We sell small audio gifts under our own brand and have them built under contract. We want a desk speaker in the shape of a two-legged robot that plays music and dances to it, for teenagers and adults who want something on the desk that moves. It steps from foot to foot, turns on its feet and swings its arms, in several different routines. A wheeled toy that only looks like a walker will not do.

It plays over Bluetooth or from a microSD card (15 × 11 × 1 mm) and charges from any USB-C cable at 5 V. It has one control for on, off and dance, two more on the head, and it answers a touch on the crown. The eyes light in at least six colours.

It is used indoors on a dry, flat desk. People will lean on it and pull its limbs. No screw may show while it stands. A service bench must be able to change the battery without breaking a visible part.

| Need | Target or limit |
|---|---|
| Yearly volume | 100,000 |
| Height × width × depth, standing, arms down | at most 200 × 125 × 95 mm |
| Mass | at most 400 g |
| Playing and dancing on one charge, at a mean draw of 1.7 W | 4 h |
| Peak music power | at least 4 W |
| Full charge | within 3 h |
| Dance tempo | one move a beat at 120 beats a minute |
| Hand leaning on the head | 100 N |
| Press on the main control | 50 N |
| Press on a head control | 30 N |
| Pull on a hand or a foot (toy test) | 67 N |

**Design reasoning**

**What stepping costs in motors and current**

To step, the robot must put its weight on one foot, turn, and change feet. One motor with cranks could do that, but only as one fixed routine, and the brief asks for several. I give each leg a hip that turns about a vertical axis and an ankle that tilts sideways, and each arm a shoulder. That makes six drives.

A hip that also swings forward would walk more naturally, but it adds two motors. Each 9 g servo draws 0.45 A at stall, so six take 2.7 A. Music takes 1.7 A and the electronics 0.2 A, 4.6 A in all. Eight servos would make it 5.5 A, above the 5.4 A that the 2,000 mAh cell gives at 2.7 C. Starting them in turn would spare the cell, but six already step, turn and swing the arms. Six it is.

**Leaning onto one foot**

The hips are 38 mm apart, so an upright body hangs 19 mm from either ankle. With a mass budget of 326 g, lifting a foot asks 3.2 N × 19 mm = 0.061 N m of the other ankle. The servo is rated at 0.07 N m and stalls at 0.15 N m.

The standing ankle leans 12°. With the centre of mass an estimated 65 mm above the ankle, the weight then falls about 5 mm inside the axis, and the sole pads reach 10 mm inside it. The free ankle goes to 28°, which keeps that shoe's outer edge about 1 mm off the floor, ready to catch a wobble.

An arm of about 10 g needs very little torque. The shoulders use the same servo as the hips; the ankles take it without ears. At 500°/s the longest dance move, an arm's swing of 170°, takes 0.34 s of the 0.5 s beat.

**Stacking the torso**

The hip servos stand shaft down on the torso floor and end at z = 85.5 mm. A 1.2 mm tray lies above them at z = 86, then the 10 mm cell, then foam squeezed from 3 to 2.1 mm under the frame's deck. The shoulder servos lie back to back on that deck, their axis at z = 107.

Frame and tray form a box round the cell, so the load between shoulders and legs passes through its walls and not through the pouch. The foam leaves the pouch room to swell.

The main board stands behind the chest. Its USB-C and card sockets open through the floor, and the cable hangs between the shoes.

**Sound goes in the back**

Less than 11 mm is free between the board and the chest wall, and the 40 mm speaker is 15 mm deep. It therefore faces backward in a closed backpack. A base cemented into the pack seals it, and the pack unplugs as one unit.

Straight from a 3.7 V cell, a 3 ohm speaker gets 3.7² / (2 × 3) = 2.3 W. A step-up converter to 5.4 V raises that to 4.9 W before losses.

**Keeping pulls off the motor shafts**

A 67 N pull on a hand acts 14 mm outside the torso wall. The shoulder hub's bearing is only 5.4 mm long, so its inner end pushes back with about 67 × 14.2 / 5.4 = 176 N. Ribs under the shell's roof and a cradle in the frame take that once 0.15 mm of play is used up. The pull also tries to turn the bent arm, and the servo's slip clutch lets it.

At the ankle, a hub in front and a pivot cap behind turn in the leg's two walls, so the foot is held at both ends.

The hip has no such journal; only the bare spline crosses the gap between leg and torso. Pads under the floor stand 0.35 mm above the leg and catch it when it is knocked. This keeps the joint slim, and it is the weakest place in the robot.

The hubs and the pivot cap are acetal, which slides dry against ABS. Every hub has a socket for the spline's master tooth, so it goes on in one position only.

**Mouldings that hide their screws**

At 100,000 a year the housing is injection moulded in ABS, mostly with 1.5 mm walls and 0.6° of draft. The visor and the eye diffuser are polycarbonate. Foam and rubber pads are die cut, and the crown's copper touch pad is stamped.

The torso shell is one cup over a separate floor. A front-and-back split near the middle would run through both shoulder bearings. Shoes are alike at toe and heel, so one mould serves both feet. Hands, shoulder caps, knee pads and ear keys also serve both sides.

The 54 tapping screws sit under the knee pads, speaker cover and face, in the undersides of the soles, or inside the body.

**Wires through a turning hip**

Each ankle lead is wedged in its leg and rises 13 mm ahead of the hip axis. It passes a curved slot in the floor that covers ±40° and is 4.2 mm wide, enough for the 5.5 × 3.2 mm plug. A bow of about 40 mm, of which the hip needs about 32, ends in a clip on the tray. The head's eight wires run through the neck.

**Keys and eyes**

Each key floats on a foam ring, moves 0.3 mm freely and then 0.25 mm with its switch. A red, a green and a blue lamp behind each eye give seven combinations.

**Order of assembly and service**

The floor takes the hip servos, hubs and tray. The frame follows with the cell stuck inside it, then the shoulder servos, the board and the legs. With servos and cell plugged in, the shell comes down over the frame. Chest panel, key with its rim, neck, backpack, arms and head follow, and the face snaps in last.

To reach the battery, the bench pries the face out at a notch in the chin, removes head, neck, backpack and the arms with their hubs, and lifts the shell. The board is then unplugged and unscrewed, and the frame lifts off with the cell stuck inside it. The chest panel stays on the shell. The power key goes back over a new foam ring.

**Check against the brief**

*Size:* met, at 178 × 112 × 84 mm over cuffs, toes and speaker cover, against 200 × 125 × 95 mm.

*Mass:* to be weighed; the budget is 326 g against 400 g.

*Play time:* to be tested. The cell holds 3.7 × 2.0 = 7.4 Wh, which gives 4.35 h at 1.7 W before losses; 4 h take 6.8 Wh, so losses may eat 8%. An 1,800 mAh cell would give only 3.9 h. The bay is 53.4 × 35.2 mm and the cell 52 × 34.5 mm, and a thicker cell would take the foam's room for swelling, so the gain comes from a denser cell of the same size. A full discharge must be timed, on sample cells that also hold 5.4 A.

*Music power:* to be tested; 4.9 W calculated against 4 W.

*Charging:* to be tested. At 0.9 A the bulk takes 2.0 / 0.9 = 2.2 h, and the final taper comes on top.

*Tempo:* the joints are fast enough; balance at 120 beats a minute, with the servos starting in turn, is to be tested.

*Card and USB-C:* the plug fits, with a recess of 12.8 × 7 mm for its 12.35 × 6.5 mm grip. The card's mouth is 11.2 mm wide for 11 mm, but only 1 mm high for a card 1 mm thick; it must become 1.2 mm high. Playing from the card is to be tested. Charging from any cable needs a 5.1 kilohm resistor from each CC pin to ground, not in the circuit yet.

*Hidden screws:* met. Beside each backpack screw, an open 1.4 mm hole in the speaker cover would come within 1.4 mm of the screw's axis and bare the rim of its 3.8 mm head, so the holes in the grille's corners are blind.

*Routines:* met as far as the mechanism goes; the six drives move separately.

*Bluetooth, eye colours, controls and crown touch:* to be tested. The diffuser's turquoise would swallow red; it must become milky white.

*Battery change:* to be tested. No solvent-cemented joint has to be opened, but the speaker cover is glued over the backpack's screws and needs an adhesive that lets go. Face, shoulder caps and speaker cover must survive being pried off.

*100 N on the head:* to be tested. The head rests on the torso's roof, but the hip servos carry the whole load until the 0.35 mm gap to the pads closes; their maker must confirm that thrust.

*50 N and 30 N on the keys:* to be tested, since the switches take the whole press. Unless they are rated for it, each key needs a stop of its own.

*67 N on a hand:* to be tested, once the ribs' stress under 176 N is worked out.

*67 N on a foot:* to be tested. It hangs on one 2 mm screw in the hip servo's output, and on that servo's own bearing. If these can't hold it, the hip needs a collar that carries the leg.

*Volume:* to be proven in production; every moulding is drawn for production tools.

Two more weak spots remain. A hard sideways knock on a foot can break a hip servo: 10 N at the ankle bends its shaft with 0.42 N m until the leg lands on the pads. This stays open until the hip has a journal in the torso floor, which isn't in the model yet. One hip turned alone brings the shoes together at about 30°, so the controller goes further only with both hips turning the same way. There would be a third: with all servos starting in a musical crest the cell would give 6 A, above its 5.4 A rating but below the 8 A trip. The servo supply is therefore limited to 5.4 − (6 − 2.7) = 2.1 A, and the controller starts at most two servos at once, which leaves 2.1 − 2 × 0.45 = 1.2 A for the other four. The current is still to be measured in a loud dance on a nearly empty cell.

design.py (build123d, millimetres) builds the pieces and their assembly, and ends with product, the parts list, where each made piece names the folder of its shop programs. Its other words: bodies: what moves as one, the first standing still; joins: how the copies of a body hold; joints: a tree, each at 0 in the pose drawn; stops: copies that meet at the end of a range; followers: pushed along until they touch; cables: drawn only; order: each copy with the way it comes from, and how far; show: about six seconds of the product at work; bends: pressed aside as the other moves; yearly: how many are made in a year; spec: the ratings, loads, sizes and flows of such a product; drives: what moves each axis; tools: tool points with their payload; balances: it walks, flies, swims or balances. Part 1 of 3:

FILE: design.py
"""Dancing robot Bluetooth speaker: a moulded desk biped with hip, ankle and shoulder servos."""
import math
from bisect import bisect
from functools import cache
from itertools import accumulate

from build123d import *


# ---------------------------------------------------------------- sizes
HEIGHT, WIDTH, DEPTH = 178, 112, 84
WALL, RIB = 1.5, 1.1
DRAFT = 0.6  # degrees, on ribs, bosses and flat sides
PLAY, FIT, SEAT, LEAD_IN = 0.2, 0.1, 0.05, 0.3  # running and slip clearance a side, gap in a bonded or drawn-up seat, entry chamfer
BARB, BARB_RAMP, BARB_NOSE = 0.6, 55, 1.8  # snap hooks: height, angle of the flank that lets go, length

# Axes
HIP_X, HIP_Z, HIP_RANGE = 19, 58.8, (-40, 40)
ANKLE_Z, ANKLE_RANGE = 16.5, (-30, 30)
SHOULDER_X, SHOULDER_Y, SHOULDER_Z, SHOULDER_RANGE = 27.2, 2, 107, (-60, 120)

# Holes for tapping screws, by the screw's diameter
PILOT, CLEAR = {2: 1.6, 1.7: 1.35}, {2: 2.3, 1.7: 2.0}
WELL, BOSS = {2: 4.5, 1.7: 3.8}, {2: 4.1, 1.7: 3.6}
WEB = 1.2  # under a screw's head

# 9 g micro servo, measured from the face of its round boss: 4.8 spline, ear holes 28 apart
SERVO_ENDS, SERVO_WIDTH, SERVO_FACE, SERVO_BASE = (-5.9, 16.9), 12.2, 4.2, 26.7
SERVO_BOSS, EAR_ENDS, EAR_HOLES, EAR_FACE, EAR_BACK = 11.8, (-10.6, 21.6), (-8.5, 19.5), 8.3, 10.8
SPLINE_D, SPLINE_ROOT, SPLINE_TEETH, SPLINE_LENGTH, SPLINE_DEPTH = 4.8, 4.3, 20, 3.6, 5.5  # its master tooth points along the case at mid travel, which is each joint's 0

# Foot. Rows: z, inner side, outer side, half length, fullness of the inner and of the outer corners
SHOE_ROWS = [(-4, -13.2, 29.8, 39.3, 3.6, 2.6), (3.7, -13, 29.5, 39, 3.6, 2.6), (8, -12.9, 29.1, 38.7, 3.6, 2.6), (12, -12.6, 28.3, 37.8, 3.7, 2.6),
             (15, -12.2, 27.3, 35.7, 3.9, 2.7), (18, -11.7, 25.6, 31.2, 4.6, 2.9), (20, -11.2, 24.1, 27.4, 5.6, 3.2), (22, -10.6, 22, 24.6, 7, 3.6),
             (24.5, -9.7, 18.6, 23.5, 8, 4), (26, -9.2, 16, 23.1, 8, 4)]
SOLE_BOTTOM, SOLE_PLATE, SOLE_TOP, SOLE_LIP, SHOE_TOP, SHOE_ROOM_TOP = 0.4, 2, 3.7, 4.6, 24.5, 20
SHOE_FLOOR, SHOE_FLOOR_UNDER, WELL_HALF, WELL_OUTER, WELL_CORNER = 6, 4.7, 21.8, (14.5, 16.7), 6  # the well that the leg tilts in
SOLE_SCREWS, SOLE_SEAT = [(u, s * v) for u, v in ((0, 30), (16, 29)) for s in (1, -1)], 2.6
PAD_SIZE, PAD_PLACES = (8, 40, 1), (-6, 22)
CHEEK_Y, CHEEK_THICK, CHEEK_HALF, CHEEK_R, CHEEK_SCREWS, CHEEK_LEAD_IN = 18.3, 3.4, 6.8, 5.5, (-4.2, 4.2), 0.7  # ankle hub and pivot cap
JOURNAL_D, JOURNAL_LENGTH, ANKLE_SERVO_Y = 8, 3.6, -14

# Leg
LEG_HALF_X, LEG_HALF_Y, LEG_BOTTOM, LEG_TOP, LEG_SEAM, LEG_CORNER, LEG_HEEL = 9.8, 18, 8.7, 57.9, 56.6, 5, 4
KNEE_Z, BAND_HALF, BAND_RISE = 41.5, 3.5, 1
KNEE_ROWS = [(-11, 10.3, 6.8), (-17.6, 10.1, 6.6), (-21, 9, 4.9)]  # y, half width, half height
KNEE_PLAN, KNEE_PAD, KNEE_SEAT = (-12, 10.7, 8.1), (7.5, 4), -17.7
LEG_SCREWS, LEG_JOINT_Y = (-3.7, 3.7), 3
LEG_RIBS, HUB_NECK, HUB_FLANGE, HUB_UNDER, LEAD_RADIUS, LEAD_SLOT = (15, 29), 8, (13, -7, 14), 52.9, 13, 3.2
SERVO_CORE, LEAD_GRIP, LEAD_FLARE, FLOOR_SLOT = 0.8, 2.4, 0.6, 4.2  # a servo's flat lead is wedged in the leg; its plug, 5.5 x 3.2, passes the floor's slot
HUB_OVER, THRUST_PADS, THRUST_GAP, THRUST_WAY = 55.1, (7, 9.5), 0.35, 5.2
KNEE_HOOK, KNEE_CATCH = (2, 1.2, 3.4), -9.2  # width, thickness and outer face of a hook

# Torso. Rows: z, half width, front, back, bow of the front
TORSO_ROWS = [(52, 34.2, -35.4, 28.6, 1.5), (70, 33.9, -35.1, 28.3, 1.5), (82, 33.7, -34.6, 28.1, 1.7), (92, 33.5, -33.8, 27.9, 2.2),
              (100, 33.35, -32.5, 27.75, 3), (107, 33.2, -30.7, 27.6, 4.6), (112, 33.1, -28.3, 27.5, 7), (116, 32.9, -25.1, 27.3, 10.5),
              (118.2, 32.2, -22.4, 26.9, 13), (119.5, 30, -20, 25.7, 14), (120.3, 24.5, -17, 22, 10), (120.7, 17, -14.3, 16.5, 7)]
TORSO_BOTTOM, ROOF, SIDE_BOW, BACK_BOW = 59, TORSO_ROWS[-1][0], 0.03, 1.2
PANEL_HALF, PANEL_ENDS, PANEL_CORNER = 26.2, ((-35, 73), (22.5, 120.2)), (10.5, 7.5)
PANEL_THICK, PANEL_LAND, PANEL_BEVEL = 1.3, 0.55, 1.5
KEY_Z, KEY_RIM, KEY_RIM_WIDTH, KEY_RISE = 103, (20.4, 15, 4.4), 1.3, 1.4
KEY_MARK, KEY_MARK_LINE, KEY_LEDGE = 7, 0.6, 0.4
KEY_NOTCH = (3, 0.5)  # width and depth of a notch in the key's flange that keeps the gate's stub off the shell
RIM_HOOK, RIM_BARB, RIM_CATCH = (5, 1, 9.9), (0.4, 1.1, 90), -27.5  # width, thickness and outer face of a hook; height, length and flank of its barb
PANEL_PEGS, PANEL_PEG = [(-34.6, 82), (15, 120.7)], (1.6, 2.2)  # y and z on the middle plane; diameter and length
STUB_D, STUB_SQUARE, STUB_END, STUB_CLEAR = 14, 8.5, 41.2, 0.25  # shoulder hub
STUB_PLAY, SADDLE_X, SADDLE_RIBS, SADDLE_TIP = 0.15, 27.8, (-7.3, -3.6, 0, 3.6, 7.3), 109  # ribs that carry the hub's inner end

# Inside the torso
FLOOR_Z, FLOOR_RIM, SHELL_WALL, SKIRT = 59.2, 63.2, 1.7, 1.3
FLOOR_TOP = FLOOR_Z + WALL
CELL_SIZE, CELL_BOARD, CELL_Y, CELL_Z = (52, 34.5, 10), (3.5, 7), 4.6, 87.2  # 103450 pouch with its protection board on one end: that end's length and thickness
CELL_PAD, CELL_FOAM = (44, 22, 3), 3  # squeezed to 2.1, it lets the pouch swell by 1 more
TRAY_THICK, TRAY_KEY, TRAY_WALL_X, TRAY_NOSE_X, CROSS_RIBS = 1.2, 1.5, 11.9, 6.5, (-7, 6.5, 19.5)
CLIP_AT, CLIP_SIZE, CLIP_THROAT = (15, -16.8), (6, 4.4), 1.6  # holds an ankle lead on the tray's front edge
FRAME_HALF, FRAME_ENDS, FRAME_FOOT, FRAME_CORNER, DECK, FRAME_WALL = 28.1, (-14.4, 23.6), 66.5, 2, 100.8, 1.4
FRAME_SCREWS, FOOT_SPAN = [(s * 30.2, y) for s in (1, -1) for y in (-7, 9)], (31.9, -10, 12)
FRAME_PEGS, FRAME_PEG_D = [(s * 30.2, 1) for s in (1, -1)], 1.5
PILLAR, PILLAR_LENGTH, POST_WEB, BUTTRESSES = 4, 6, 4, (-3.5, 5.5)
NECK_X, NECK_Y, NECK_SIZE, NECK_FLANGE, NECK_HOLE = (-6, 6), 8.5, (21, 25, 5), 2, (12.8, 4.6)
ROOF_UNDER, ROOF_BOSS, NECK_SPIGOT, SPIGOT_END = 118.7, 114, (15, 6.8), 119
HARNESS_WINDOW, HARNESS_SLOT = ((-1.6, 18.2), (-26.6, -20)), 3.2  # under the chest panel: the head harness is plugged in and laid from above
BOARD_Y, BOARD_Z, BOARD_SIZE, BOARD_THICK = -21, 60.9, (46, 47), 1.6
BOARD_SCREWS, BOARD_SCREW_Z, BOARD_HOLE, GUIDE_TOP = (-11, 11), 96, 2.2, 64.5
USB_X, USB_SHELL, USB_MOUTH, OVERHANG = 0, (8.94, 3.26, 7.3), (8.34, 2.56), 1.1  # USB Type-C receptacle; its cable hangs between the shoes
USB_GRIP = (12.8, 7, 2)  # room for a USB Type-C plug's grip, 12.35 x 6.5
CARD_X, CARD_SHELL, CARD_MOUTH, CARD_INSET = 13.5, (13.85, 1.68, 15.95), (11.2, 1, -0.4), 0.8  # push-push socket for microSD, 11 x 15 x 1
CARD_SCOOP, CARD_SCOOP_Y = (13, 8, 1), -25.2  # room for a fingertip
PITCH, SOCKET_DEPTH, SOCKET_HIGH, PLUG_OUT = 1.25, 5.5, 3.5, 1.5  # Molex PicoBlade wire-to-board plugs
CELL_SOCKET, CELL_PITCH, CELL_LEAD = (14.9, 7, 6.1), 2.5, (-22.4, 89.5, 8)  # JST XH, five ways, two 3 A contacts a pole; x, z and width of the lead's way out
SERVO_SOCKETS = {(s, axis): z for s in (1, -1) for axis, z in (("hip", 84.2), ("ankle", 90.9), ("shoulder", 97.6))}  # side, axis: z
CELL_SOCKET_Z, HEAD_SOCKET_X, SOCKET_INSET = 72.8, 11.5, 0.5
HARNESS = {"+3V3": "red", "GND": "black", "KEY_L": "grey", "KEY_R": "white", "TOUCH": "yellow", "BLUE": "blue", "GREEN": "green", "RED": "orange"}  # from -x to +x at both ends
SPEAKER_SOCKET, SPEAKER_PITCH, SPEAKER_SOCKET_AT = (5.9, 7.6, 4.8), 2, (23, 68.2)  # JST PH in-line socket, two ways, 2 A: y of its mouth, z of its underside
SPEAKER_WIRES, SPEAKER_WIRE_PITCH = (9.6, 82.4), 4.2  # x and z where its lead is soldered into the main board
SWITCH_SIZE, SWITCH_BODY, SWITCH_HIGH, SWITCH_TRAVEL, PLUNGER_D = 6, 3.5, 5, 0.25, 3.5
KEY_GAP, KEY_PAD, KEY_PAD_SET = 0.3, (7.6, 3.6, 3), 2.2  # free play of a key, and the foam ring that returns it

# Backpack and speaker
PACK_HALF, PACK_Z, PACK_HEIGHT, PACK_FRONT, PACK_BACK, PACK_CORNER, PACK_EDGE = 25.1, 89.7, 51.8, 25, 44.3, 5.5, 2.2
PACK_SIDE, PACK_SIDE_RISE = [(40.2, 21.6), (40.2, 10.5), (38, 7.3)], 0.6  # corners of the raised side panel: y, height from the middle
COVER_SIZE, COVER_THICK, COVER_SINK = (42, 37.5, 2.5), 1.3, 0.6
GRILLE_PITCH, GRILLE_COUNT, GRILLE_HOLE, GRILLE_DIMPLE = 2.9, (14, 12), 1.4, 0.4
SPEAKER_FRAME, SPEAKER_HOLES, SPEAKER_FLANGE, SPEAKER_DEPTH, MAGNET_D, SPEAKER_Y = 40, 32, 1.5, 15, 20, 40.8
GASKET_D, SOUND_D, PACK_WEB, FOAM, FOAM_SET = 38, 32, 1, 2, 1.4
BASE_Y, BASE_THICK, BASE_LIP, MAGNET_GAP, BASE_HOLE = 28.6, 1.2, 3.4, 0.5, (75.6, 2.2)  # the wall that shuts the speaker's box; z and diameter of the lead's hole
BACK_WINDOW = (25, 67, 103)  # width, bottom and top: room for the magnet's cup, and for fingers at the speaker's plug

# Arm. Rows: z, inner side, outer side, half depth
ARM_ROWS = [(46, 39.3, 55.4, 9.9), (70, 39.3, 55.4, 9.9), (82, 39.3, 55.4, 9.9), (86, 39, 55, 9.5), (92, 37.6, 53.5, 9.4), (96, 36, 52.1, 9.4),
            (101, 31.5, 50, 9.4), (107, 27, 47.3, 9.4), (112, 25, 44.4, 8.9), (115.3, 25.5, 41.3, 7.2), (117.2, 27, 37.8, 5.2), (118.1, 29, 33, 2.6)]
ARM_FACE, ELBOW_Z, ELBOW_BEND, ELBOW_BLEND, FOREARM, WRIST_X = 34.2, 85.6, 35, 3, 29.3, 47.35
CUFF_LENGTH, CUFF_RISE, DRUM = 7.3, 0.6, (106.2, 9, 36.4)
EPAULETTE, EPAULETTE_X, EPAULETTE_FOOT, EPAULETTE_RISE = (9.2, 7.7, 2.7, 2.7), 35.5, 111, 0.3  # its outline from above: half width, half depth and fullness
CAP_AT, CAP_TILT, CAP_SIZE, CAP_THICK, CAP_DOME = (39, 116), 28, (4.2, 4.4), 1.4, 14
CAP_PIN, CAP_PRONG, ARM_RIB = ((36.6, 39.4), 4.2), 1.4, 1.3  # the pin under the cap: from and to in x, and its width
ARM_PEGS, PEG_D, PEG_LENGTH = [(45, 98), (WRIST_X, 77)], 2, 2.5
HAND_HALF, HAND_THICK, HAND_LENGTH, THUMB, CLAW_HOLE, FINGER_TIP = 7.15, 11.6, 13.8, 7.5, (-2.9, 3.1, 3.8, 10.8), -1.6
TANG_NECK, TANG_FLANGE, TANG_POCKET, PALM_POCKET = 6.6, 9, (4, 8.6, 2.6), (5.3, 1.3, 5)

# Head, about the middle of the ears: half width, front, back, top, bottom, and the fullness of each quarter
HEAD_Z, HEAD_HALF, HEAD_FRONT, HEAD_BACK, HEAD_TOP, HEAD_UNDER, HEAD_BASE = 150, 29.2, 31, 33.5, 28, 32, -27.9
HEAD_FULL, HEAD_QUARTERS = 2.5, (2.3, 2.7, 2.5, 2.25)
VISOR_HALF, VISOR_TOP, VISOR_BOTTOM, VISOR_FULL, VISOR_THICK, BEZEL = 26.1, 23.2, 23, (3, 3.1), 1.2, (1, 0.4)
DISH_Y, DISH_SLOPE, DISH_WINDOW, MASK_BACK, DIFFUSER_BACK = -11, (1, 0.55), (20, 27, 3), 2.6, 3.9
FACE_HOOK, FACE_HOOK_HEEL = (8, 1.6, 14.9), -19  # width, thickness and outer face of a hook
VISOR_PEGS, VISOR_PEG, PRY_NOTCH = (-19, 19), (1.6, 3.6), (4, 0.85)  # z of the pegs; their diameter and length; width and depth of the notch at the chin
STRAP_HALF, STRAP_RISE, LIP = 8.7, 0.6, 0.7
EYE_X, EYE_SIZE, EYE_TILT, EYE_RING = 12.8, (5.8, 7.8), 18, 1.3
GLINTS, DIFFUSER_SIZE = [((10.4, 3.4), 2.6), ((13, 1.7), 1.4)], (42.5, 21.5, 9)
EAR_R, EAR_NOSE, EAR_ROWS, EAR_DISC, EAR_DOME, EAR_TIP = 12.25, 5.75, [(26, 14.7, 6), (33.2, 9.3, 0.6)], 8.5, 25, 34.2
EAR_BASE, EAR_SEAT, EAR_FLANGE, EAR_FRONT, EAR_RELIEF, NOSE_TAB = 23.8, 25.2, 13.9, -8.5, 1.2, (4, 19.6)  # width and tip of the nose's tab
HEAD_SCREWS, HEAD_JOINT_Y = [(s * 14.5, t * 11) for s in (1, -1) for t in (1, -1)], 15
EYE_BOARD, EYE_BOARD_CORNER, EYE_BOARD_Y, EYE_SCREWS, EYE_SOCKETS, SMALL_BOARD = (40, 17), 3, -13, (-17, 17), (-6, 0, 6), 1.2
EAR_BOARD, EAR_BOARD_X, EAR_WIRE_Y, EAR_WIRE_PITCH = (14, 10), 17.6, -5, 3.6
CROWN_Y, CROWN_Z, CROWN_PAD, CROWN_THICK = 5, 25.6, (12, 7, 2), 0.2

BIG = 300
SIDES = (1, -1)
SLOPE = math.tan(math.radians(DRAFT))
WRIST_WAY = Vector(0, -math.sin(math.radians(ELBOW_BEND)), -math.cos(math.radians(ELBOW_BEND)))
WRIST = Plane(Vector(WRIST_X, SHOULDER_Y, ELBOW_Z) + WRIST_WAY * FOREARM, (1, 0, 0), WRIST_WAY)
PANEL_CHORD = Vector(0, *PANEL_ENDS[1]) - Vector(0, *PANEL_ENDS[0])
PANEL_PLANE = Plane(Vector(0, *PANEL_ENDS[0]) + PANEL_CHORD / 2, (1, 0, 0), Vector(1, 0, 0).cross(PANEL_CHORD))
PANEL_TILT = math.degrees(math.atan2(PANEL_CHORD.Z, PANEL_CHORD.Y))
SPEAKER_SCREWS = [(s * SPEAKER_HOLES / 2, PACK_Z + t * SPEAKER_HOLES / 2) for s in SIDES for t in SIDES]
NECK_Z, BOARD_FACE = ROOF + PANEL_THICK, BOARD_Y - BOARD_THICK
TRAY_Z, TOWER_Y = CELL_Z - TRAY_THICK, SPEAKER_Y - SPEAKER_FLANGE - WEB
NECK_SHOULDER = HEAD_Z + HEAD_BASE + WALL + NECK_SIZE[1] / 2 * SLOPE + SEAT
HUB_STEP, STUB_LENGTH, KEY_TRAVEL = HIP_Z - HUB_OVER, ARM_FACE - SEAT - SHOULDER_X, KEY_GAP + SWITCH_TRAVEL
KEY_GATE_Z = KEY_Z - KEY_RIM[1] / 2 + KEY_LEDGE + PLAY + KEY_NOTCH[1]
CAP_PLANE = Plane((CAP_AT[0], SHOULDER_Y, CAP_AT[1])).rotated((0, CAP_TILT, 0))


# ---------------------------------------------------------------- moulded features
def across(y):
    """A sketch plane at y that faces forward, with the product's x and z as its axes."""
    return Plane.XZ.offset(-y)


def block(xs=(-BIG, BIG), ys=(-BIG, BIG), zs=(-BIG, BIG)):
    spans = [sorted(span) for span in (xs, ys, zs)]
    return Solid.make_box(*(b - a for a, b in spans), Plane(origin=[a for a, _ in spans]))


def post(tip, root, d, draft=DRAFT):
    """A round boss or core pin, d across at its tip and wider toward its root."""
    way = Vector(root) - Vector(tip)
    plane = Plane(tip, z_dir=way)
    if not draft:
        return Solid.make_cylinder(d / 2, way.length, plane)
    return Solid.make_cone(d / 2, d / 2 + way.length * math.tan(math.radians(draft)), way.length, plane)


def rib(axis, tip, root, first, second, draft=DRAFT):
    """A rib or pocket along an axis; first and second are its spans on the other two axes at the tip."""
    k, ends = "XYZ".index(axis), []
    for level, more in ((tip, 0), (root, abs(root - tip) * math.tan(math.radians(draft)))):
        (a, b), (c, d) = ((min(span) - more, max(span) + more) for span in (first, second))
        ends.append([(*p[:k], level, *p[k:]) for p in ((a, c), (b, c), (b, d), (a, d))])
    flanks = [[ends[0][i - 1], ends[0][i], ends[1][i], ends[1][i - 1]] for i in range(4)]
    return Solid(Shell([Face(Wire.make_polygon(corners)) for corners in ends + flanks]))


def about(middle, size):
    return middle - size / 2, middle + size / 2


def hole(mouth, way, d, depth):
    """A cored hole, d across at its mouth, with a lead-in; a deep one has draft."""
    mouth, way, draft = Vector(mouth), Vector(way), DRAFT * (depth > 4)
    pin = post(mouth + way * depth, mouth, d - 2 * depth * math.tan(math.radians(draft)), draft)
    return pin + post(mouth + way * (LEAD_IN + SEAT), mouth - way * SEAT, d - 2 * SEAT, 45)


def screw_well(seat, mouth, size, through=WEB + 1):
    """The room for a screw's head, from its seat out to the mouth, and the clearance hole under it."""
    way = (Vector(seat) - Vector(mouth)).normalized()
    return post(seat, mouth, WELL[size]) + post(Vector(seat) + way * through, seat, CLEAR[size], 0)


def hook(root, catch, wide, thick, face, barb=BARB, nose=BARB_NOSE, flank=BARB_RAMP):
    """A snap arm along +y. Its barb rises above z = face, with a ramp that bears on a ledge's end at y = catch."""
    ramp, tip = math.tan(math.radians(90 - flank)), catch + nose
    foot = catch - FIT * ramp
    with BuildPart() as arm:
        with BuildSketch(Plane.YZ):
            Polygon((root, face - thick - (tip - root) * SLOPE), (tip, face - thick), (tip, face), (foot + barb * ramp + nose / 6, face + barb),
                    (foot + barb * ramp, face + barb), (foot, face), (root, face), align=None)
        extrude(amount=wide / 2, both=True)
    return arm.part


def key_stem(root):
    """Over a switch that stands on z = 0: a post for its plunger, and four ribs that rest on the foam ring."""
    ribs = [rib("Z", SWITCH_BODY + KEY_PAD_SET, root, *spans) for spans in ((about(0, RIB), about(0, SWITCH_SIZE + 0.6))[::s] for s in SIDES)]
    return post((0, 0, SWITCH_HIGH + KEY_GAP), (0, 0, root), PLUNGER_D - 0.7).fuse(*ribs)


def spline_outline(more=0.0):
    """Three teeth toward +x are one master tooth, so that a hub goes on in one position only."""
    turn = math.pi / SPLINE_TEETH
    radii = {k: (SPLINE_ROOT if k % 2 and abs(k) > 1 else SPLINE_D) / 2 + more for k in range(-SPLINE_TEETH, SPLINE_TEETH)}
    return Face(Wire.make_polygon([(r * math.cos(k * turn), r * math.sin(k * turn)) for k, r in radii.items()]))


def spline_socket(mouth, master=0):
    """The seat of a servo's spline from z = mouth, with the hole for its centre screw; master: the angle of the master tooth."""
    teeth = Solid.extrude(Pos(0, 0, mouth) * Rot(0, 0, master) * spline_outline(0.02), (0, 0, SPLINE_LENGTH - mouth))
    entry = post((0, 0, mouth + 0.6), (0, 0, mouth), SPLINE_ROOT - 0.2, 45)
    return teeth + entry + post((0, 0, SPLINE_LENGTH + WEB), (0, 0, mouth), CLEAR[2], 0)


# ---------------------------------------------------------------- sculpted bodies
def eased(rows, count):
    """Rows at even steps, on curves that pass through the given ones and never overshoot them."""
    steps = [math.hypot(b[0] - a[0], max(abs(v - u) for u, v in zip(a[1:4], b[1:4]))) for a, b in zip(rows, rows[1:])]
    rates = [[(v - u) / h for u, v in zip(a, b)] for a, b, h in zip(rows, rows[1:], steps)]
    slopes = [rates[0], *([2 * p * q / (p + q) if p * q > 0 else 0 for p, q in zip(a, b)] for a, b in zip(rates, rates[1:])), rates[-1]]
    run, out = [0, *accumulate(steps)], []
    for i in range(count):
        s = run[-1] * i / (count - 1)
        k = min(bisect(run, s), len(steps)) - 1
        h, t = steps[k], (s - run[k]) / steps[k]
        out.append([(1 + 2 * t) * (1 - t) ** 2 * a + t * (1 - t) ** 2 * h * p + t * t * (3 - 2 * t) * b + t * t * (t - 1) * h * q
                    for a, b, p, q in zip(rows[k], rows[k + 1], slopes[k], slopes[k + 1])])
    return out


def quarter(a, b, full_a, full_b, count):
    """Evenly spaced points from (a, 0) to (0, b). Fullness 2 is an ellipse, 8 nearly square."""
    fine = [(a * math.cos(t) ** (2 / full_a), b * math.sin(t) ** (2 / full_b)) for t in (k * math.pi / 600 for k in range(300))] + [(0, b)]
    run = [0, *accumulate(map(math.dist, fine, fine[1:]))]
    spots = [(bisect(run, s := run[-1] * k / count) - 1, s) for k in range(count)]
    return [tuple(p + (q - p) * (s - run[i]) / (run[i + 1] - run[i]) for p, q in zip(fine[i], fine[i + 1])) for i, s in spots] + [(0, b)]


def oval(quarters, count, start=0):
    """A closed outline from four quarters, anticlockwise, count points in each."""
    q = [quarter(*sizes, count) for sizes in quarters]
    points = [*q[0][:-1], *((-u, v) for u, v in q[1][:0:-1]), *((-u, -v) for u, v in q[2][:-1]), *((u, -v) for u, v in q[3][:0:-1])]
    return points[start:] + points[:start]


def ring(points):
    return Wire([Edge.make_spline([Vector(p) for p in points], periodic=True, parameters=list(range(len(points) + 1)))])


def ruled(*loops):
    return Solid.make_loft([ring(loop) for loop in loops], ruled=True)


def lofted(loops, grow=0.0):
    """A smooth solid through level loops of points, larger all round by grow."""
    if grow:
        moved = []
        for k, loop in enumerate(loops):
            below, above = loops[max(k - 1, 0)], loops[min(k + 1, len(loops) - 1)]
            moved.append([p + (loop[(i + 1) % len(loop)] - loop[i - 1]).cross(above[i] - below[i]).normalized() * grow for i, p in enumerate(loop)])
        moved[0] = [Vector(p.X, p.Y, loops[0][0].Z - grow) for p in moved[0]]
        moved[-1] = [Vector(p.X, p.Y, loops[-1][0].Z + grow) for p in moved[-1]]
        loops = moved
    return Solid.make_loft([ring(loop) for loop in loops])


def foot_loop(z, inner, outer, half, full_inner, full_outer, inset=0.0):
    mid, wide = (inner + outer) / 2, (outer - inner) / 2 - inset
    toward, away = ((wide, half - inset, full, full * 1.7) for full in (full_inner, full_outer))
    return [Vector(mid + u, v, z) for u, v in oval((away, toward, toward, away), 10, 20)]


@cache
def shoe_body(grow=0.0):
    return lofted([foot_loop(*row) for row in eased(SHOE_ROWS, 18)], grow)


def torso_loop(z, half, front, back, bow):
    return [Vector(half * u * (1 - SIDE_BOW * v * v), front + (back - front) * (1 + v) / 2 + u * u * (bow * (1 - v) ** 2 - BACK_BOW * (1 + v) ** 2) / 4, z)
            for u, v in oval([(1, 1, 8, 8)] * 4, 12, 12)]


@cache
def torso_body(grow=0.0):
    return lofted([torso_loop(*row) for row in eased(TORSO_ROWS, 30)], grow)


def seam_y(z):
    """The arm's middle line: plumb down to the elbow, then forward."""
    past = ELBOW_Z - z
    bent = 0 if past < -ELBOW_BLEND else past if past > ELBOW_BLEND else (past + ELBOW_BLEND) ** 2 / (4 * ELBOW_BLEND)
    return SHOULDER_Y - bent * math.tan(math.radians(ELBOW_BEND))


@cache
def arm_body(grow=0.0):
    return lofted([[Vector((inner + outer) / 2 + u, seam_y(z) + v, z) for u, v in oval([((outer - inner) / 2, half, 2.9, 2.9)] * 4, 5, 8)]
                   for z, inner, outer, half in eased(ARM_ROWS, 34)], grow)


@cache
def head_body(grow=0.0):
    """Lofted from ear to ear, so that its flat ends fall into the ear openings."""
    spans = [(HEAD_BACK, HEAD_TOP), (HEAD_FRONT, HEAD_TOP), (HEAD_FRONT, HEAD_UNDER), (HEAD_BACK, HEAD_UNDER)]
    side = oval([(a + grow, b + grow, full, full) for (a, b), full in zip(spans, HEAD_QUARTERS)], 8, 27)
    loops = []
    for turn in (math.radians(7.8 * k) for k in range(-10, 11)):
        r = (abs(math.sin(turn)) ** HEAD_FULL + math.cos(turn) ** HEAD_FULL) ** (-1 / HEAD_FULL)
        loops.append([Vector(r * math.sin(turn) * (HEAD_HALF + grow), r * math.cos(turn) * u, r * math.cos(turn) * v) for u, v in side])
    return lofted(loops)


def face_y(x, z):
    """Where the front of the head lies at x, z."""
    size = (1 - abs(x / HEAD_HALF) ** HEAD_FULL) ** (1 / HEAD_FULL)
    high, full = (HEAD_TOP, HEAD_QUARTERS[1]) if z > 0 else (HEAD_UNDER, HEAD_QUARTERS[2])
    return -HEAD_FRONT * size * (1 - abs(z / high / size) ** full) ** (1 / full)


# ---------------------------------------------------------------- foot
def sole_loop(z, inset):
    return foot_loop(z, *SHOE_ROWS[1][1:], inset)


def make_sole():
    with BuildPart() as sole:
        add(ruled(sole_loop(SOLE_BOTTOM, 0.6), sole_loop(SOLE_BOTTOM + 0.7, 0.08), sole_loop(SOLE_TOP, 0)))
        add(ruled(sole_loop(SOLE_TOP, WALL + 0.2), sole_loop(SOLE_LIP, WALL + 0.3)))  # lip that locates in the shoe
        add(ruled(sole_loop(SOLE_PLATE, WALL + 1.35), sole_loop(SOLE_LIP + 1, WALL + 1.25)), mode=Mode.SUBTRACT)
        add([post((u, v, SOLE_SEAT + WEB), (u, v, SOLE_PLATE), WELL[2] + 2 * WEB) for u, v in SOLE_SCREWS])
        add([screw_well((u, v, SOLE_SEAT), (u, v, 0), 2) for u, v in SOLE_SCREWS], mode=Mode.SUBTRACT)
        with BuildSketch():  # seats of the pads
            with Locations([(u, 0) for u in PAD_PLACES]):
                SlotOverall(PAD_SIZE[1] + 2 * PLAY, PAD_SIZE[0] + 2 * PLAY, rotation=90)
        extrude(amount=PAD_SIZE[2], mode=Mode.SUBTRACT)
    return sole.part


def make_sole_pad():
    with BuildPart() as pad:
        with BuildSketch():
            SlotOverall(PAD_SIZE[1], PAD_SIZE[0], rotation=90)
        extrude(amount=PAD_SIZE[2])
    return pad.part


def shoe_well(grow=0.0):
    """The room in which the leg tilts, open upward and toward the other foot."""
    low, rise = SHOE_FLOOR - grow * (SHOE_FLOOR - SHOE_FLOOR_UNDER) / WALL, SHOE_TOP - SHOE_FLOOR
    with BuildPart() as well:
        for z in (low, SHOE_TOP + 3):
            outer = WELL_OUTER[0] + (WELL_OUTER[1] - WELL_OUTER[0]) * (z - SHOE_FLOOR) / rise + grow
            with BuildSketch(Plane.XY.offset(z)):
                with Locations((outer, 0)):
                    RectangleRounded(60, 2 * (WELL_HALF + grow + (z - SHOE_FLOOR) * SLOPE), WELL_CORNER + grow, align=(Align.MAX, Align.CENTER))
        loft(ruled=True)
    return well.part


def make_shoe():
    """Alike at toe and heel, so that one shoe serves both feet."""
    with BuildPart() as room:
        add(shoe_body(-WALL) & block(zs=(0, SHOE_ROOM_TOP)))
        add(shoe_well(WALL), mode=Mode.SUBTRACT)
        add([post((u, v, SOLE_SEAT + WEB), (u, v, SHOE_TOP), BOSS[2]) for u, v in SOLE_SCREWS], mode=Mode.SUBTRACT)
    with BuildPart() as shoe:
        add(shoe_body() & block(zs=(SOLE_TOP, SHOE_TOP)))
        add([shoe_well(), room.part], mode=Mode.SUBTRACT)
        add([rib("Z", SHOE_FLOOR + WALL, SHOE_FLOOR - 0.5, (s * (CHEEK_HALF + 0.1), s * (CHEEK_HALF + 0.1 + RIB)), (t * (CHEEK_Y + 0.3), t * (WELL_HALF + 0.5)), 2)
             for s in SIDES for t in SIDES])  # nests for the ankle hub and the pivot cap
        add([hole((u, v, SOLE_SEAT + WEB), (0, 0, 1), PILOT[2], 8) for u, v in SOLE_SCREWS], mode=Mode.SUBTRACT)
        with BuildSketch(Plane.XY.offset(SHOE_FLOOR)):
            with Locations([(u, s * (CHEEK_Y + CHEEK_THICK / 2)) for u in CHEEK_SCREWS for s in SIDES]):
                Circle(CLEAR[1.7] / 2)
        extrude(amount=-2, mode=Mode.SUBTRACT)
    return shoe.part


def cheek_holes(face):
    return [hole((u, SHOE_FLOOR - ANKLE_Z, face + CHEEK_THICK / 2), (0, 1, 0), PILOT[1.7], 5.8) for u in CHEEK_SCREWS]


def ankle_cheek(face):
    """A plate that stands on the shoe's floor, from z = face, with a journal that runs in the leg's wall."""
    foot = SHOE_FLOOR - ANKLE_Z
    with BuildPart() as cheek:
        with BuildSketch(Plane.XY.offset(face)):
            with BuildLine():
                flank = [(CHEEK_R, 0), (CHEEK_HALF, -4), (CHEEK_HALF, foot + CHEEK_LEAD_IN), (CHEEK_HALF - CHEEK_LEAD_IN - 1, foot - 1)]  # its corner leads into the shoe's nest
                Polyline(*((-x, y) for x, y in flank), *flank[::-1])
                ThreePointArc((CHEEK_R, 0), (0, CHEEK_R), (-CHEEK_R, 0))
            make_face()
        extrude(amount=CHEEK_THICK, dir=(0, 0, 1), taper=1)
        split(bisect_by=across(foot), keep=Keep.BOTTOM)
        add(post((0, 0, face - JOURNAL_LENGTH), (0, 0, face), JOURNAL_D - 0.05))
        chamfer(cheek.faces().sort_by(Axis.Z)[0].edges(), LEAD_IN)
        add(cheek_holes(face), mode=Mode.SUBTRACT)
    return cheek.part


def make_ankle_hub():
    face = CHEEK_Y + ANKLE_SERVO_Y
    with BuildPart() as hub:
        add(ankle_cheek(face))
        add(spline_socket(face - JOURNAL_LENGTH, 90), mode=Mode.SUBTRACT)
        add(post((0, 0, SPLINE_LENGTH + WEB), (0, 0, face + CHEEK_THICK), WELL[2]), mode=Mode.SUBTRACT)
    return hub.part


def make_pivot_cap():
    with BuildPart() as cap:
        add(ankle_cheek(0))
        add(post((0, 0, WALL - JOURNAL_LENGTH), (0, 0, CHEEK_THICK), JOURNAL_D - 2 * WALL), mode=Mode.SUBTRACT)
    return cap.part


# ---------------------------------------------------------------- leg
def leg_plan(grow, side):
    """Half of the leg's section: side -1 is the front."""
    x, y = LEG_HALF_X + grow, LEG_HALF_Y + grow
    with BuildSketch() as plan:
        Polygon(*[(-x, 0), (x, 0), (x - y * SLOPE, side * y), (y * SLOPE - x, side * y)][::side], align=None)
        fillet(plan.vertices().group_by(Axis.Y)[-(side > 0)], LEG_CORNER + grow)
    return plan.face()


def leg_level(z):
    """All above a plane that rises toward the back by the draft of the leg's top plate."""
    return Pos(0, 0, z) * Rot(DRAFT, 0, 0) * block(zs=(0, BIG))


@cache
def leg_body(side, grow=0.0):
    x, y, bottom = LEG_HALF_X + grow, LEG_HALF_Y + grow, LEG_BOTTOM - grow
    with BuildPart() as half:
        add(rib("Y", side * y, 0, (y * SLOPE - x, x - y * SLOPE), (bottom + y * SLOPE, LEG_TOP + 5)))
        fillet(half.edges().group_by(Axis.Y)[-(side > 0)].sort_by(Axis.X)[::3], LEG_CORNER + grow)
        fillet([e for e in half.faces().sort_by(Axis.Z)[0].edges() if abs(e.center().Y) > 1], LEG_HEEL + grow)
    return half.part


def leg_band(side):
    levels = [(-BAND_HALF - 0.2, -0.25), (0.8 - BAND_HALF, BAND_RISE), (BAND_HALF - 0.8, BAND_RISE), (BAND_HALF + 0.2, -0.25)]
    return Solid.make_loft([Pos(0, 0, KNEE_Z + z) * leg_plan(grow, side).outer_wire() for z, grow in levels], ruled=True)


def knee_round(grow=0.0):
    y, wide, deep = KNEE_PLAN
    return ruled(*([(u, y + v, KNEE_Z + z) for u, v in oval([(wide + grow, deep + grow, 2.8, 2.8)] * 4, 6, 6)] for z in (-10, 10)))


def knee_oval(y, wide, high, full):
    return [(u, y, KNEE_Z + v) for u, v in oval([(wide, high, full, full)] * 4, 7, 21)]


def servo_nest(side):
    """Ribs of one leg half round the ankle servo and the hip hub."""
    root, edge, flank, top = side * LEG_HALF_Y, side * PLAY, SERVO_WIDTH / 2, ANKLE_Z + SERVO_ENDS[1]
    stop = ANKLE_SERVO_Y + (SERVO_BASE + FIT if side > 0 else SERVO_FACE - FIT)
    gap = SEAT + abs(HUB_FLANGE[2 if side > 0 else 1]) * SLOPE  # the ribs' draft closes on the ends of the hip hub's flange
    ribs = [rib("Y", stop, root, (-LEG_HALF_X, LEG_HALF_X), about(LEG_RIBS[1], RIB + 0.3))]
    for s in SIDES:
        ribs += [rib("Y", edge, root, (s * (flank + 0.18), s * LEG_HALF_X), about(z, RIB)) for z in LEG_RIBS]
        ribs += [rib("Y", edge, root, (s * 3.5, s * LEG_HALF_X), (z, z + RIB)) for z in (top + 0.18, HUB_UNDER - gap - RIB)]  # over the servo, under the flange
        ribs.append(rib("Y", edge, root, (s * (HUB_NECK / 2 + PLAY + FIT), s * LEG_HALF_X), (HUB_OVER + gap, LEG_TOP)))  # the leg hangs by this ledge
    return ribs


def ankle_bore(side):
    return hole((0, side * LEG_HALF_Y, ANKLE_Z), (0, -side, 0), JOURNAL_D + 2 * PLAY, JOURNAL_LENGTH)


def hub_slot():
    """The slot in the leg's top plate for the hip hub, and its narrow end for the ankle lead."""
    with BuildPart() as slot:
        with BuildSketch(Plane.XY.offset(LEG_SEAM - 1)):
            half = HUB_NECK / 2 + FIT
            Circle(half)
            Polygon((-half, 0), (half, 0), (half + 2 * LEG_HALF_Y * SLOPE, 2 * LEG_HALF_Y), (-half - 2 * LEG_HALF_Y * SLOPE, 2 * LEG_HALF_Y), align=None)
            with Locations((0, -LEAD_RADIUS / 2)):
                SlotCenterToCenter(LEAD_RADIUS, LEAD_SLOT, rotation=90)
        extrude(amount=4)
        for rise in (-0.1, LEAD_FLARE + 0.2):  # the lead bends over a flared edge
            with BuildSketch(Plane.XY.offset(LEG_TOP - LEAD_FLARE + rise)):
                with Locations((0, -LEAD_RADIUS / 2)):
                    SlotCenterToCenter(LEAD_RADIUS, LEAD_SLOT + 2 * rise, rotation=90)
        loft(ruled=True)
    return slot.part


def knee_slots():
    wide, thick, face = KNEE_HOOK
    return [rib("Y", KNEE_SEAT - 1, LEG_JOINT_Y + 1, about(0, wide + 2 * FIT), (KNEE_Z + s * (face - thick - BARB - FIT), KNEE_Z + s * (face + 0.02))) for s in SIDES]


def make_leg_front():
    with BuildPart() as room:
        add(leg_body(-1, -WALL) - leg_level(LEG_SEAM))
        add(servo_nest(-1), mode=Mode.SUBTRACT)
        add([rib("Y", 2 - LEAD_RADIUS, -LEG_HALF_Y, (s * (LEAD_GRIP / 2 + 0.02), s * HUB_NECK / 2), (HUB_UNDER - WEB - SEAT, HUB_UNDER - SEAT))
             for s in SIDES], mode=Mode.SUBTRACT)  # fork in which the ankle lead is wedged
    with BuildPart() as leg:
        add([leg_body(-1), leg_body(1) & leg_level(LEG_SEAM), leg_band(-1)])
        add(leg_level(LEG_TOP), mode=Mode.SUBTRACT)
        add(ruled(*(knee_oval(*row, 2.2) for row in KNEE_ROWS)) & knee_round())
        add(room.part, mode=Mode.SUBTRACT)
        add([post((x, LEG_JOINT_Y + 0.8, KNEE_Z), (x, KNEE_SEAT + 0.7, KNEE_Z), WELL[1.7] + 2 * RIB) for x in LEG_SCREWS])
        add(rib("Y", LEG_JOINT_Y - 1, KNEE_SEAT + 0.7, LEG_SCREWS, about(KNEE_Z, 2)))
        add([rib("Y", KNEE_CATCH, KNEE_SEAT + 0.7, about(0, 3), about(KNEE_Z + s * (KNEE_HOOK[2] + 0.6), WALL)) for s in SIDES])  # ledges for the knee pad
        add(ruled(*(knee_oval(y, KNEE_PAD[0] + more, KNEE_PAD[1] + more, 4) for y, more in ((KNEE_SEAT, FIT), (KNEE_SEAT - 4, PLAY)))), mode=Mode.SUBTRACT)
        for x in LEG_SCREWS:
            add(screw_well((x, LEG_JOINT_Y - WEB, KNEE_Z), (x, KNEE_SEAT - 1, KNEE_Z), 1.7), mode=Mode.SUBTRACT)
            add(post((x, LEG_JOINT_Y, KNEE_Z), (x, LEG_JOINT_Y + 1, KNEE_Z), BOSS[1.7] + 0.1, 10), mode=Mode.SUBTRACT)
        add([ankle_bore(-1), hub_slot(), *knee_slots()], mode=Mode.SUBTRACT)
    return leg.part


def make_leg_rear():
    with BuildPart() as room:
        add(leg_body(1, -WALL))
        add(servo_nest(1), mode=Mode.SUBTRACT)
        add(rib("Y", HUB_FLANGE[2] + FIT, LEG_HALF_Y, about(0, RIB), (HUB_UNDER, LEG_TOP)), mode=Mode.SUBTRACT)  # stop behind the hip hub
        add([post((x, LEG_JOINT_Y, KNEE_Z), (x, LEG_HALF_Y, KNEE_Z), BOSS[1.7]) for x in LEG_SCREWS], mode=Mode.SUBTRACT)
    with BuildPart() as leg:
        add([leg_body(1), leg_band(1)])
        add([room.part, leg_level(LEG_SEAM - SEAT), ankle_bore(1)], mode=Mode.SUBTRACT)
        add([hole((x, LEG_JOINT_Y, KNEE_Z), (0, 1, 0), PILOT[1.7], 6.5) for x in LEG_SCREWS], mode=Mode.SUBTRACT)
    return leg.part


def make_knee_pad():
    with BuildPart() as pad:
        add(ruled(*(knee_oval(y, KNEE_PAD[0] - less, KNEE_PAD[1] - less, 4) for y, less in ((KNEE_SEAT, 0), (KNEE_SEAT - 4, 0.3)))) & knee_round(0.5))
        add([Pos(0, 0, KNEE_Z) * Rot(0, turn, 0) * hook(KNEE_SEAT, KNEE_CATCH, *KNEE_HOOK) for turn in (0, 180)])
    return pad.part


def make_hip_hub():
    """In the servo's coordinates: z runs down the shaft, x toward the heel. Only the bare spline crosses the open gap between leg and torso."""
    wide, front, back = HUB_FLANGE
    top, step = HIP_Z - LEG_TOP, HUB_STEP
    with BuildPart() as hub:
        with BuildSketch(Plane.XY.offset(step)):
            with Locations(((front + back) / 2, 0)):
                RectangleRounded(back - front, wide, 1.5)
        extrude(amount=HIP_Z - HUB_UNDER - step, taper=1)
        with BuildSketch(Plane.XY.offset(step)):  # tongue that keys it in the leg
            Circle(HUB_NECK / 2)
            Rectangle(back, HUB_NECK, align=(Align.MIN, Align.CENTER))
        extrude(amount=top - step)
        with BuildSketch(Plane.XY.offset(top)):  # its tip fills the slot, clear of the leg's rear wall
            Rectangle(LEG_HALF_Y, HUB_NECK, align=(Align.MIN, Align.CENTER))
        extrude(amount=HIP_Z - LEG_SEAM - LEG_HALF_Y * SLOPE - PLAY + SEAT - top)
        add([spline_socket(top), post((0, 0, SPLINE_LENGTH + WEB), (0, 0, HIP_Z - HUB_UNDER), WELL[2])], mode=Mode.SUBTRACT)
        add(rib("Z", top + WALL, HIP_Z - HUB_UNDER, (4.5, back - 2), about(0, HUB_NECK - 3), 1), mode=Mode.SUBTRACT)
    return hub.part


# ---------------------------------------------------------------- torso
def key_prism(inset=0.0):
    wide, high, corner = KEY_RIM
    with BuildPart() as prism:
        with BuildSketch(across(BOARD_FACE - 3)):
            with Locations((0, KEY_Z)):
                RectangleRounded(wide - 2 * inset, high - 2 * inset, corner - inset)
        extrude(amount=DEPTH / 2)
    return prism.part


def shoulder_bore(side):
    """The bearing of a shoulder hub, through the wall and the ribs behind it; it tapers as the hub does."""
    return post((side * (SHOULDER_X + FIT), SHOULDER_Y, SHOULDER_Z), (side * WIDTH, SHOULDER_Y, SHOULDER_Z), STUB_D - FIT + 2 * STUB_PLAY)


def back_window():
    wide, bottom, top = BACK_WINDOW
    with BuildPart() as window:
        with BuildSketch(across(PACK_FRONT - 1)):
            with Locations((0, (bottom + top) / 2)):
                RectangleRounded(wide, top - bottom, wide / 3)
        extrude(amount=-DEPTH / 2, taper=-1)
    return window.part


def rim_hook_way(more=0.0):
    """The room for the key rim's two hooks, at the sides of the key."""
    wide, _, face = RIM_HOOK
    return block(about(0, 2 * (face + FIT + more)), (-DEPTH, BOARD_FACE - 3), about(KEY_Z, wide + 2 * (PLAY + more)))


def peg_slots():
    """Slots for the chest panel's pegs: one in the front wall, one in the roof."""
    (wide, long), ((_, z), (y, _)) = PANEL_PEG, PANEL_PEGS
    return [rib("Y", BOARD_FACE - 8, -DEPTH / 2, about(0, wide + FIT), about(z - long / 2, 3 * long)),
            rib("Z", ROOF_UNDER - 1, HEAD_Z, about(0, wide + FIT), about(y + long / 2, 3 * long))]


def harness_way():
    """The seat of the neck's spigot, and from there a slot to a window over the main board's head socket."""
    (x0, x1), (y0, y1) = HARNESS_WINDOW
    with BuildPart() as way:
        with BuildSketch(Plane.XY.offset(BOARD_Z + BOARD_SIZE[1])):
            RectangleRounded(NECK_SPIGOT[0], NECK_SPIGOT[1], 2.6)
            with Locations(((x0 + x1) / 2, (y0 + y1) / 2)):
                RectangleRounded(x1 - x0, y1 - y0, 1)
            Rectangle(HARNESS_SLOT, -y0 - 2, align=(Align.CENTER, Align.MAX))
        extrude(amount=ROOF + 2 - BOARD_Z - BOARD_SIZE[1], taper=-DRAFT)
    return way.part


def neck_holes(screws):
    """Clearance holes for the neck screws at the given y."""
    return [post((x, y, ROOF_BOSS), (x, y, HEAD_Z), CLEAR[2], 0) for x in NECK_X for y in screws]


def make_torso_shell():
    under, hook_face = ROOF_UNDER, RIM_HOOK[2] + FIT
    with BuildPart() as room:
        add(torso_body(-SHELL_WALL) & block(zs=(0, under)))
        for s in SIDES:  # the saddle over a shoulder hub, and the ledge for a hook of the key rim
            add([rib("Z", SADDLE_TIP, ROOF, (s * SADDLE_X, s * WIDTH / 2), about(SHOULDER_Y + y, RIB)) for y in SADDLE_RIBS], mode=Mode.SUBTRACT)
            add(rib("Z", KEY_Z - RIM_HOOK[0] / 2, ROOF, (s * (hook_face - 0.1), s * (hook_face + RIB)), (-DEPTH / 2, RIM_CATCH - SEAT)), mode=Mode.SUBTRACT)
    with BuildPart() as shell:
        add(torso_body() & block(zs=(TORSO_BOTTOM, BIG)))
        add([post((x, TOWER_Y, z), (x, PACK_FRONT, z), BOSS[2]) for x, z in SPEAKER_SCREWS])
        add(room.part, mode=Mode.SUBTRACT)
        add(torso_body(-SKIRT) & block(zs=(0, FLOOR_RIM)), mode=Mode.SUBTRACT)  # step by which the shell stands on the floor's rim
        for x in NECK_X:
            add(post((x, NECK_Y, ROOF_BOSS), (x, NECK_Y, under + 0.3), BOSS[2]))
            add(hole((x, NECK_Y, ROOF), (0, 0, -1), PILOT[2], ROOF - ROOF_BOSS), mode=Mode.SUBTRACT)
            add(post((x, -NECK_Y, under - WALL), (x, -NECK_Y, under + 0.3), BOSS[2] + 3.4))  # socket for a post of the frame
            add(post((x, -NECK_Y, under), (x, -NECK_Y, under - WALL), BOSS[2] + 0.9, 10), mode=Mode.SUBTRACT)
        add([*neck_holes([-NECK_Y]), harness_way(), *peg_slots(), back_window(), *map(shoulder_bore, SIDES)], mode=Mode.SUBTRACT)
        add(key_prism(KEY_LEDGE) + rim_hook_way(), mode=Mode.SUBTRACT)
        add([hole((x, TOWER_Y, z), (0, -1, 0), PILOT[2], 9) for x, z in SPEAKER_SCREWS], mode=Mode.SUBTRACT)
    return shell.part

def panel_edge():
    """The chest panel's outline, laid on the torso: a short land, then the bevel."""
    long, way = PANEL_CHORD.length / 2, PANEL_PLANE.z_dir
    outline = oval([(PANEL_HALF, long, 2.3 * PANEL_HALF / PANEL_CORNER[0], 2.3 * long / PANEL_CORNER[1])] * 4, 16, 5)
    laid = [torso_body().find_intersection_points(Axis(PANEL_PLANE.from_local_coords((u, v, long)), -way))[0] for u, v in outline]
    land, bevel = [], []
    for i, (p, normal) in enumerate(laid):
        inward = normal.cross(laid[(i + 1) % len(laid)][0] - laid[i - 1][0]).normalized()
        land.append(p + way * (PANEL_LAND / way.dot(normal)))
        bevel.append(p + (normal * (PANEL_THICK - PANEL_LAND) + inward * PANEL_BEVEL) * 1.4 + normal * PANEL_LAND)
    level = lambda loop, z: [p + way * (z - PANEL_PLANE.to_local_coords(p).Z) for p in loop]
    return ruled(level(land, -3), land, bevel, level(bevel, long))


def make_chest_panel():
    with BuildPart() as panel:
        add(panel_edge() & torso_body(PANEL_THICK))
        add(torso_body(SEAT), mode=Mode.SUBTRACT)
        add(key_prism(-FIT), mode=Mode.SUBTRACT)
        for y, z in PANEL_PEGS:  # pegs that locate it on the shell
            root = Vector(0, y, z)
            add(post(root - PANEL_PLANE.z_dir * PANEL_PEG[1], root + PANEL_PLANE.z_dir, PANEL_PEG[0] - FIT, 1))
        with BuildSketch(Plane((0, 0, ROOF + PANEL_THICK / 2), (1, 0, 0), PANEL_PLANE.z_dir)):  # under the neck, along the mould's pull
            RectangleRounded(NECK_SPIGOT[0] + 2 * PLAY, NECK_SPIGOT[1], 2)
            with Locations([(x, s * NECK_Y * PANEL_PLANE.z_dir.Z) for x in NECK_X for s in SIDES]):
                Circle(CLEAR[2] / 2 + 0.3)
        extrude(amount=12, both=True, mode=Mode.SUBTRACT)
    return panel.part


def rim_hooks():
    wide, thick, face = RIM_HOOK
    root, tip = TORSO_ROWS[3][2], RIM_CATCH + RIM_BARB[1]
    arm = hook(root, RIM_CATCH, wide + 1, thick, face, *RIM_BARB) & rib("Y", tip + 1, root, about(0, wide - 0.1), (0, 2 * face))
    return [Pos(0, 0, KEY_Z) * Rot(0, 90 * s, 0) * arm for s in SIDES]


def make_key_rim():
    with BuildPart() as rim:
        add(key_prism() & torso_body(KEY_RISE + 0.2))
        add([key_prism(KEY_RIM_WIDTH), torso_body(PLAY)], mode=Mode.SUBTRACT)  # it goes in past its rest, so that the barbs drop in
        add([arm & torso_body(KEY_RISE / 2) for arm in rim_hooks()])  # they lock behind the shell's ledges, and let go only from inside
    return rim.part


def make_power_key():
    cap = KEY_RIM_WIDTH + PLAY
    with BuildPart() as mark:
        with BuildSketch(across(BOARD_FACE)):
            with Locations((0, KEY_Z)):
                Circle(KEY_MARK / 2)
                Circle(KEY_MARK / 2 - KEY_MARK_LINE, mode=Mode.SUBTRACT)
                Rectangle(KEY_MARK_LINE, KEY_MARK / 2)
        extrude(amount=15)
        add(torso_body(KEY_RISE - 0.25), mode=Mode.SUBTRACT)
    with BuildPart() as key:
        add((key_prism(KEY_LEDGE + PLAY) & torso_body(PLAY - SEAT)) - rim_hook_way(PLAY))  # flange behind the rim, open at its hooks
        add(block(about(0, KEY_NOTCH[0]), zs=(0, KEY_GATE_Z)), mode=Mode.SUBTRACT)
        add(key_prism(cap) & torso_body(KEY_RISE))
        add([torso_body(-RIB), key_prism(cap + RIB) & torso_body(KEY_RISE - RIB)], mode=Mode.SUBTRACT)
        add((across(BOARD_FACE).location * Pos(0, KEY_Z) * key_stem(12)) & torso_body(KEY_RISE - 0.6))
        add(mark.part, mode=Mode.SUBTRACT)
    return key.part


def make_neck():
    wide, long, corner = NECK_SIZE
    with BuildPart() as neck:
        with BuildSketch(Plane.XY.offset(NECK_SHOULDER)):
            RectangleRounded(wide, long, corner)
        extrude(amount=NECK_Z - NECK_SHOULDER)
        with BuildSketch(Plane.XY.offset(NECK_SHOULDER)):  # flange over the head's floor
            RectangleRounded(wide + 2 * NECK_FLANGE, long + 2 * NECK_FLANGE, corner + NECK_FLANGE)
        extrude(amount=WALL, taper=2)
        with BuildSketch(Plane.XY.offset(NECK_Z + WEB)):
            RectangleRounded(wide - 2 * WALL, long - 2 * WALL, corner - WALL)
        extrude(amount=5, mode=Mode.SUBTRACT)
        with BuildSketch(Plane.XY.offset(NECK_Z)):  # spigot through the chest panel into the roof
            RectangleRounded(NECK_SPIGOT[0] + FIT, NECK_SPIGOT[1] + FIT, 2.7)
        extrude(amount=SPIGOT_END - NECK_Z, taper=1)
        chamfer(neck.faces().sort_by(Axis.Z)[0].edges(), LEAD_IN)
        with BuildSketch(Plane.XY.offset(SPIGOT_END)):  # way of the head harness
            RectangleRounded(*NECK_HOLE, 1.5)
        extrude(amount=NECK_SHOULDER - SPIGOT_END, taper=-DRAFT, mode=Mode.SUBTRACT)
        add(neck_holes([-NECK_Y, NECK_Y]), mode=Mode.SUBTRACT)
    return neck.part


def floor_loop(z, inset):
    (z0, *low), (z1, *high) = TORSO_ROWS[:2]
    half, front, back, bow = (a + (b - a) * (z - z0) / (z1 - z0) for a, b in zip(low, high))
    return torso_loop(z, half - inset, front + inset, back - inset, bow)


def card_scoop():
    with BuildPart() as scoop:
        with BuildSketch(Plane.XY.offset(FLOOR_Z)):
            with Locations((CARD_X, CARD_SCOOP_Y)):
                RectangleRounded(*CARD_SCOOP)
        extrude(amount=BOARD_Z + CARD_INSET - FLOOR_Z, taper=2)
    return scoop.part


def floor_ribs():
    """Two tall walls beside the hip servos carry the cell tray; cross ribs tie them, the servos' posts and the frame's to the rim."""
    (front, middle, rear), edge = CROSS_RIBS, FRAME_SCREWS[0][0] + 1
    ribs = [rib("Z", FRAME_FOOT, FLOOR_TOP, about(0, 2 * reach), about(y, RIB)) for y, reach in ((front, edge), (middle, TRAY_WALL_X), (rear, edge - 1))]
    for s in SIDES:
        spans = [(about(s * TRAY_WALL_X, RIB), (front - RIB / 2, FRAME_ENDS[1])), ((s * TRAY_NOSE_X, s * TRAY_WALL_X), about(front, RIB)), (about(s * TRAY_NOSE_X, RIB), (FRAME_ENDS[0], front + RIB / 2))]
        ribs += [rib("Z", TRAY_Z, FLOOR_TOP, *span) for span in spans]
        ribs.append(rib("Z", FRAME_FOOT, FLOOR_TOP, (s * (FRAME_SCREWS[0][0] - FRAME_PEG_D / 2), s * edge), [y for _, y in FRAME_SCREWS[:2]]))
    return ribs


def speaker_socket_nest():
    """A fork that holds the speaker's socket behind the shell's window, and a wall that takes the plug's push."""
    (wide, deep, high), (mouth, seat) = SPEAKER_SOCKET, SPEAKER_SOCKET_AT
    with BuildPart() as nest:
        add(rib("Z", seat + high, FLOOR_TOP, about(0, wide + 4), about(CROSS_RIBS[2], RIB + 0.2)))
        add(rib("Z", seat, seat + high, about(0, wide + FIT), about(CROSS_RIBS[2], 3), 2), mode=Mode.SUBTRACT)
        add(rib("Z", seat + WALL, FLOOR_TOP, about(0, wide), (mouth - deep - RIB - SEAT, mouth - deep - SEAT)))
        add(rib("Z", seat, FLOOR_TOP, about(0, RIB), (mouth - deep - RIB / 2, mouth - 1)))
    return nest.part
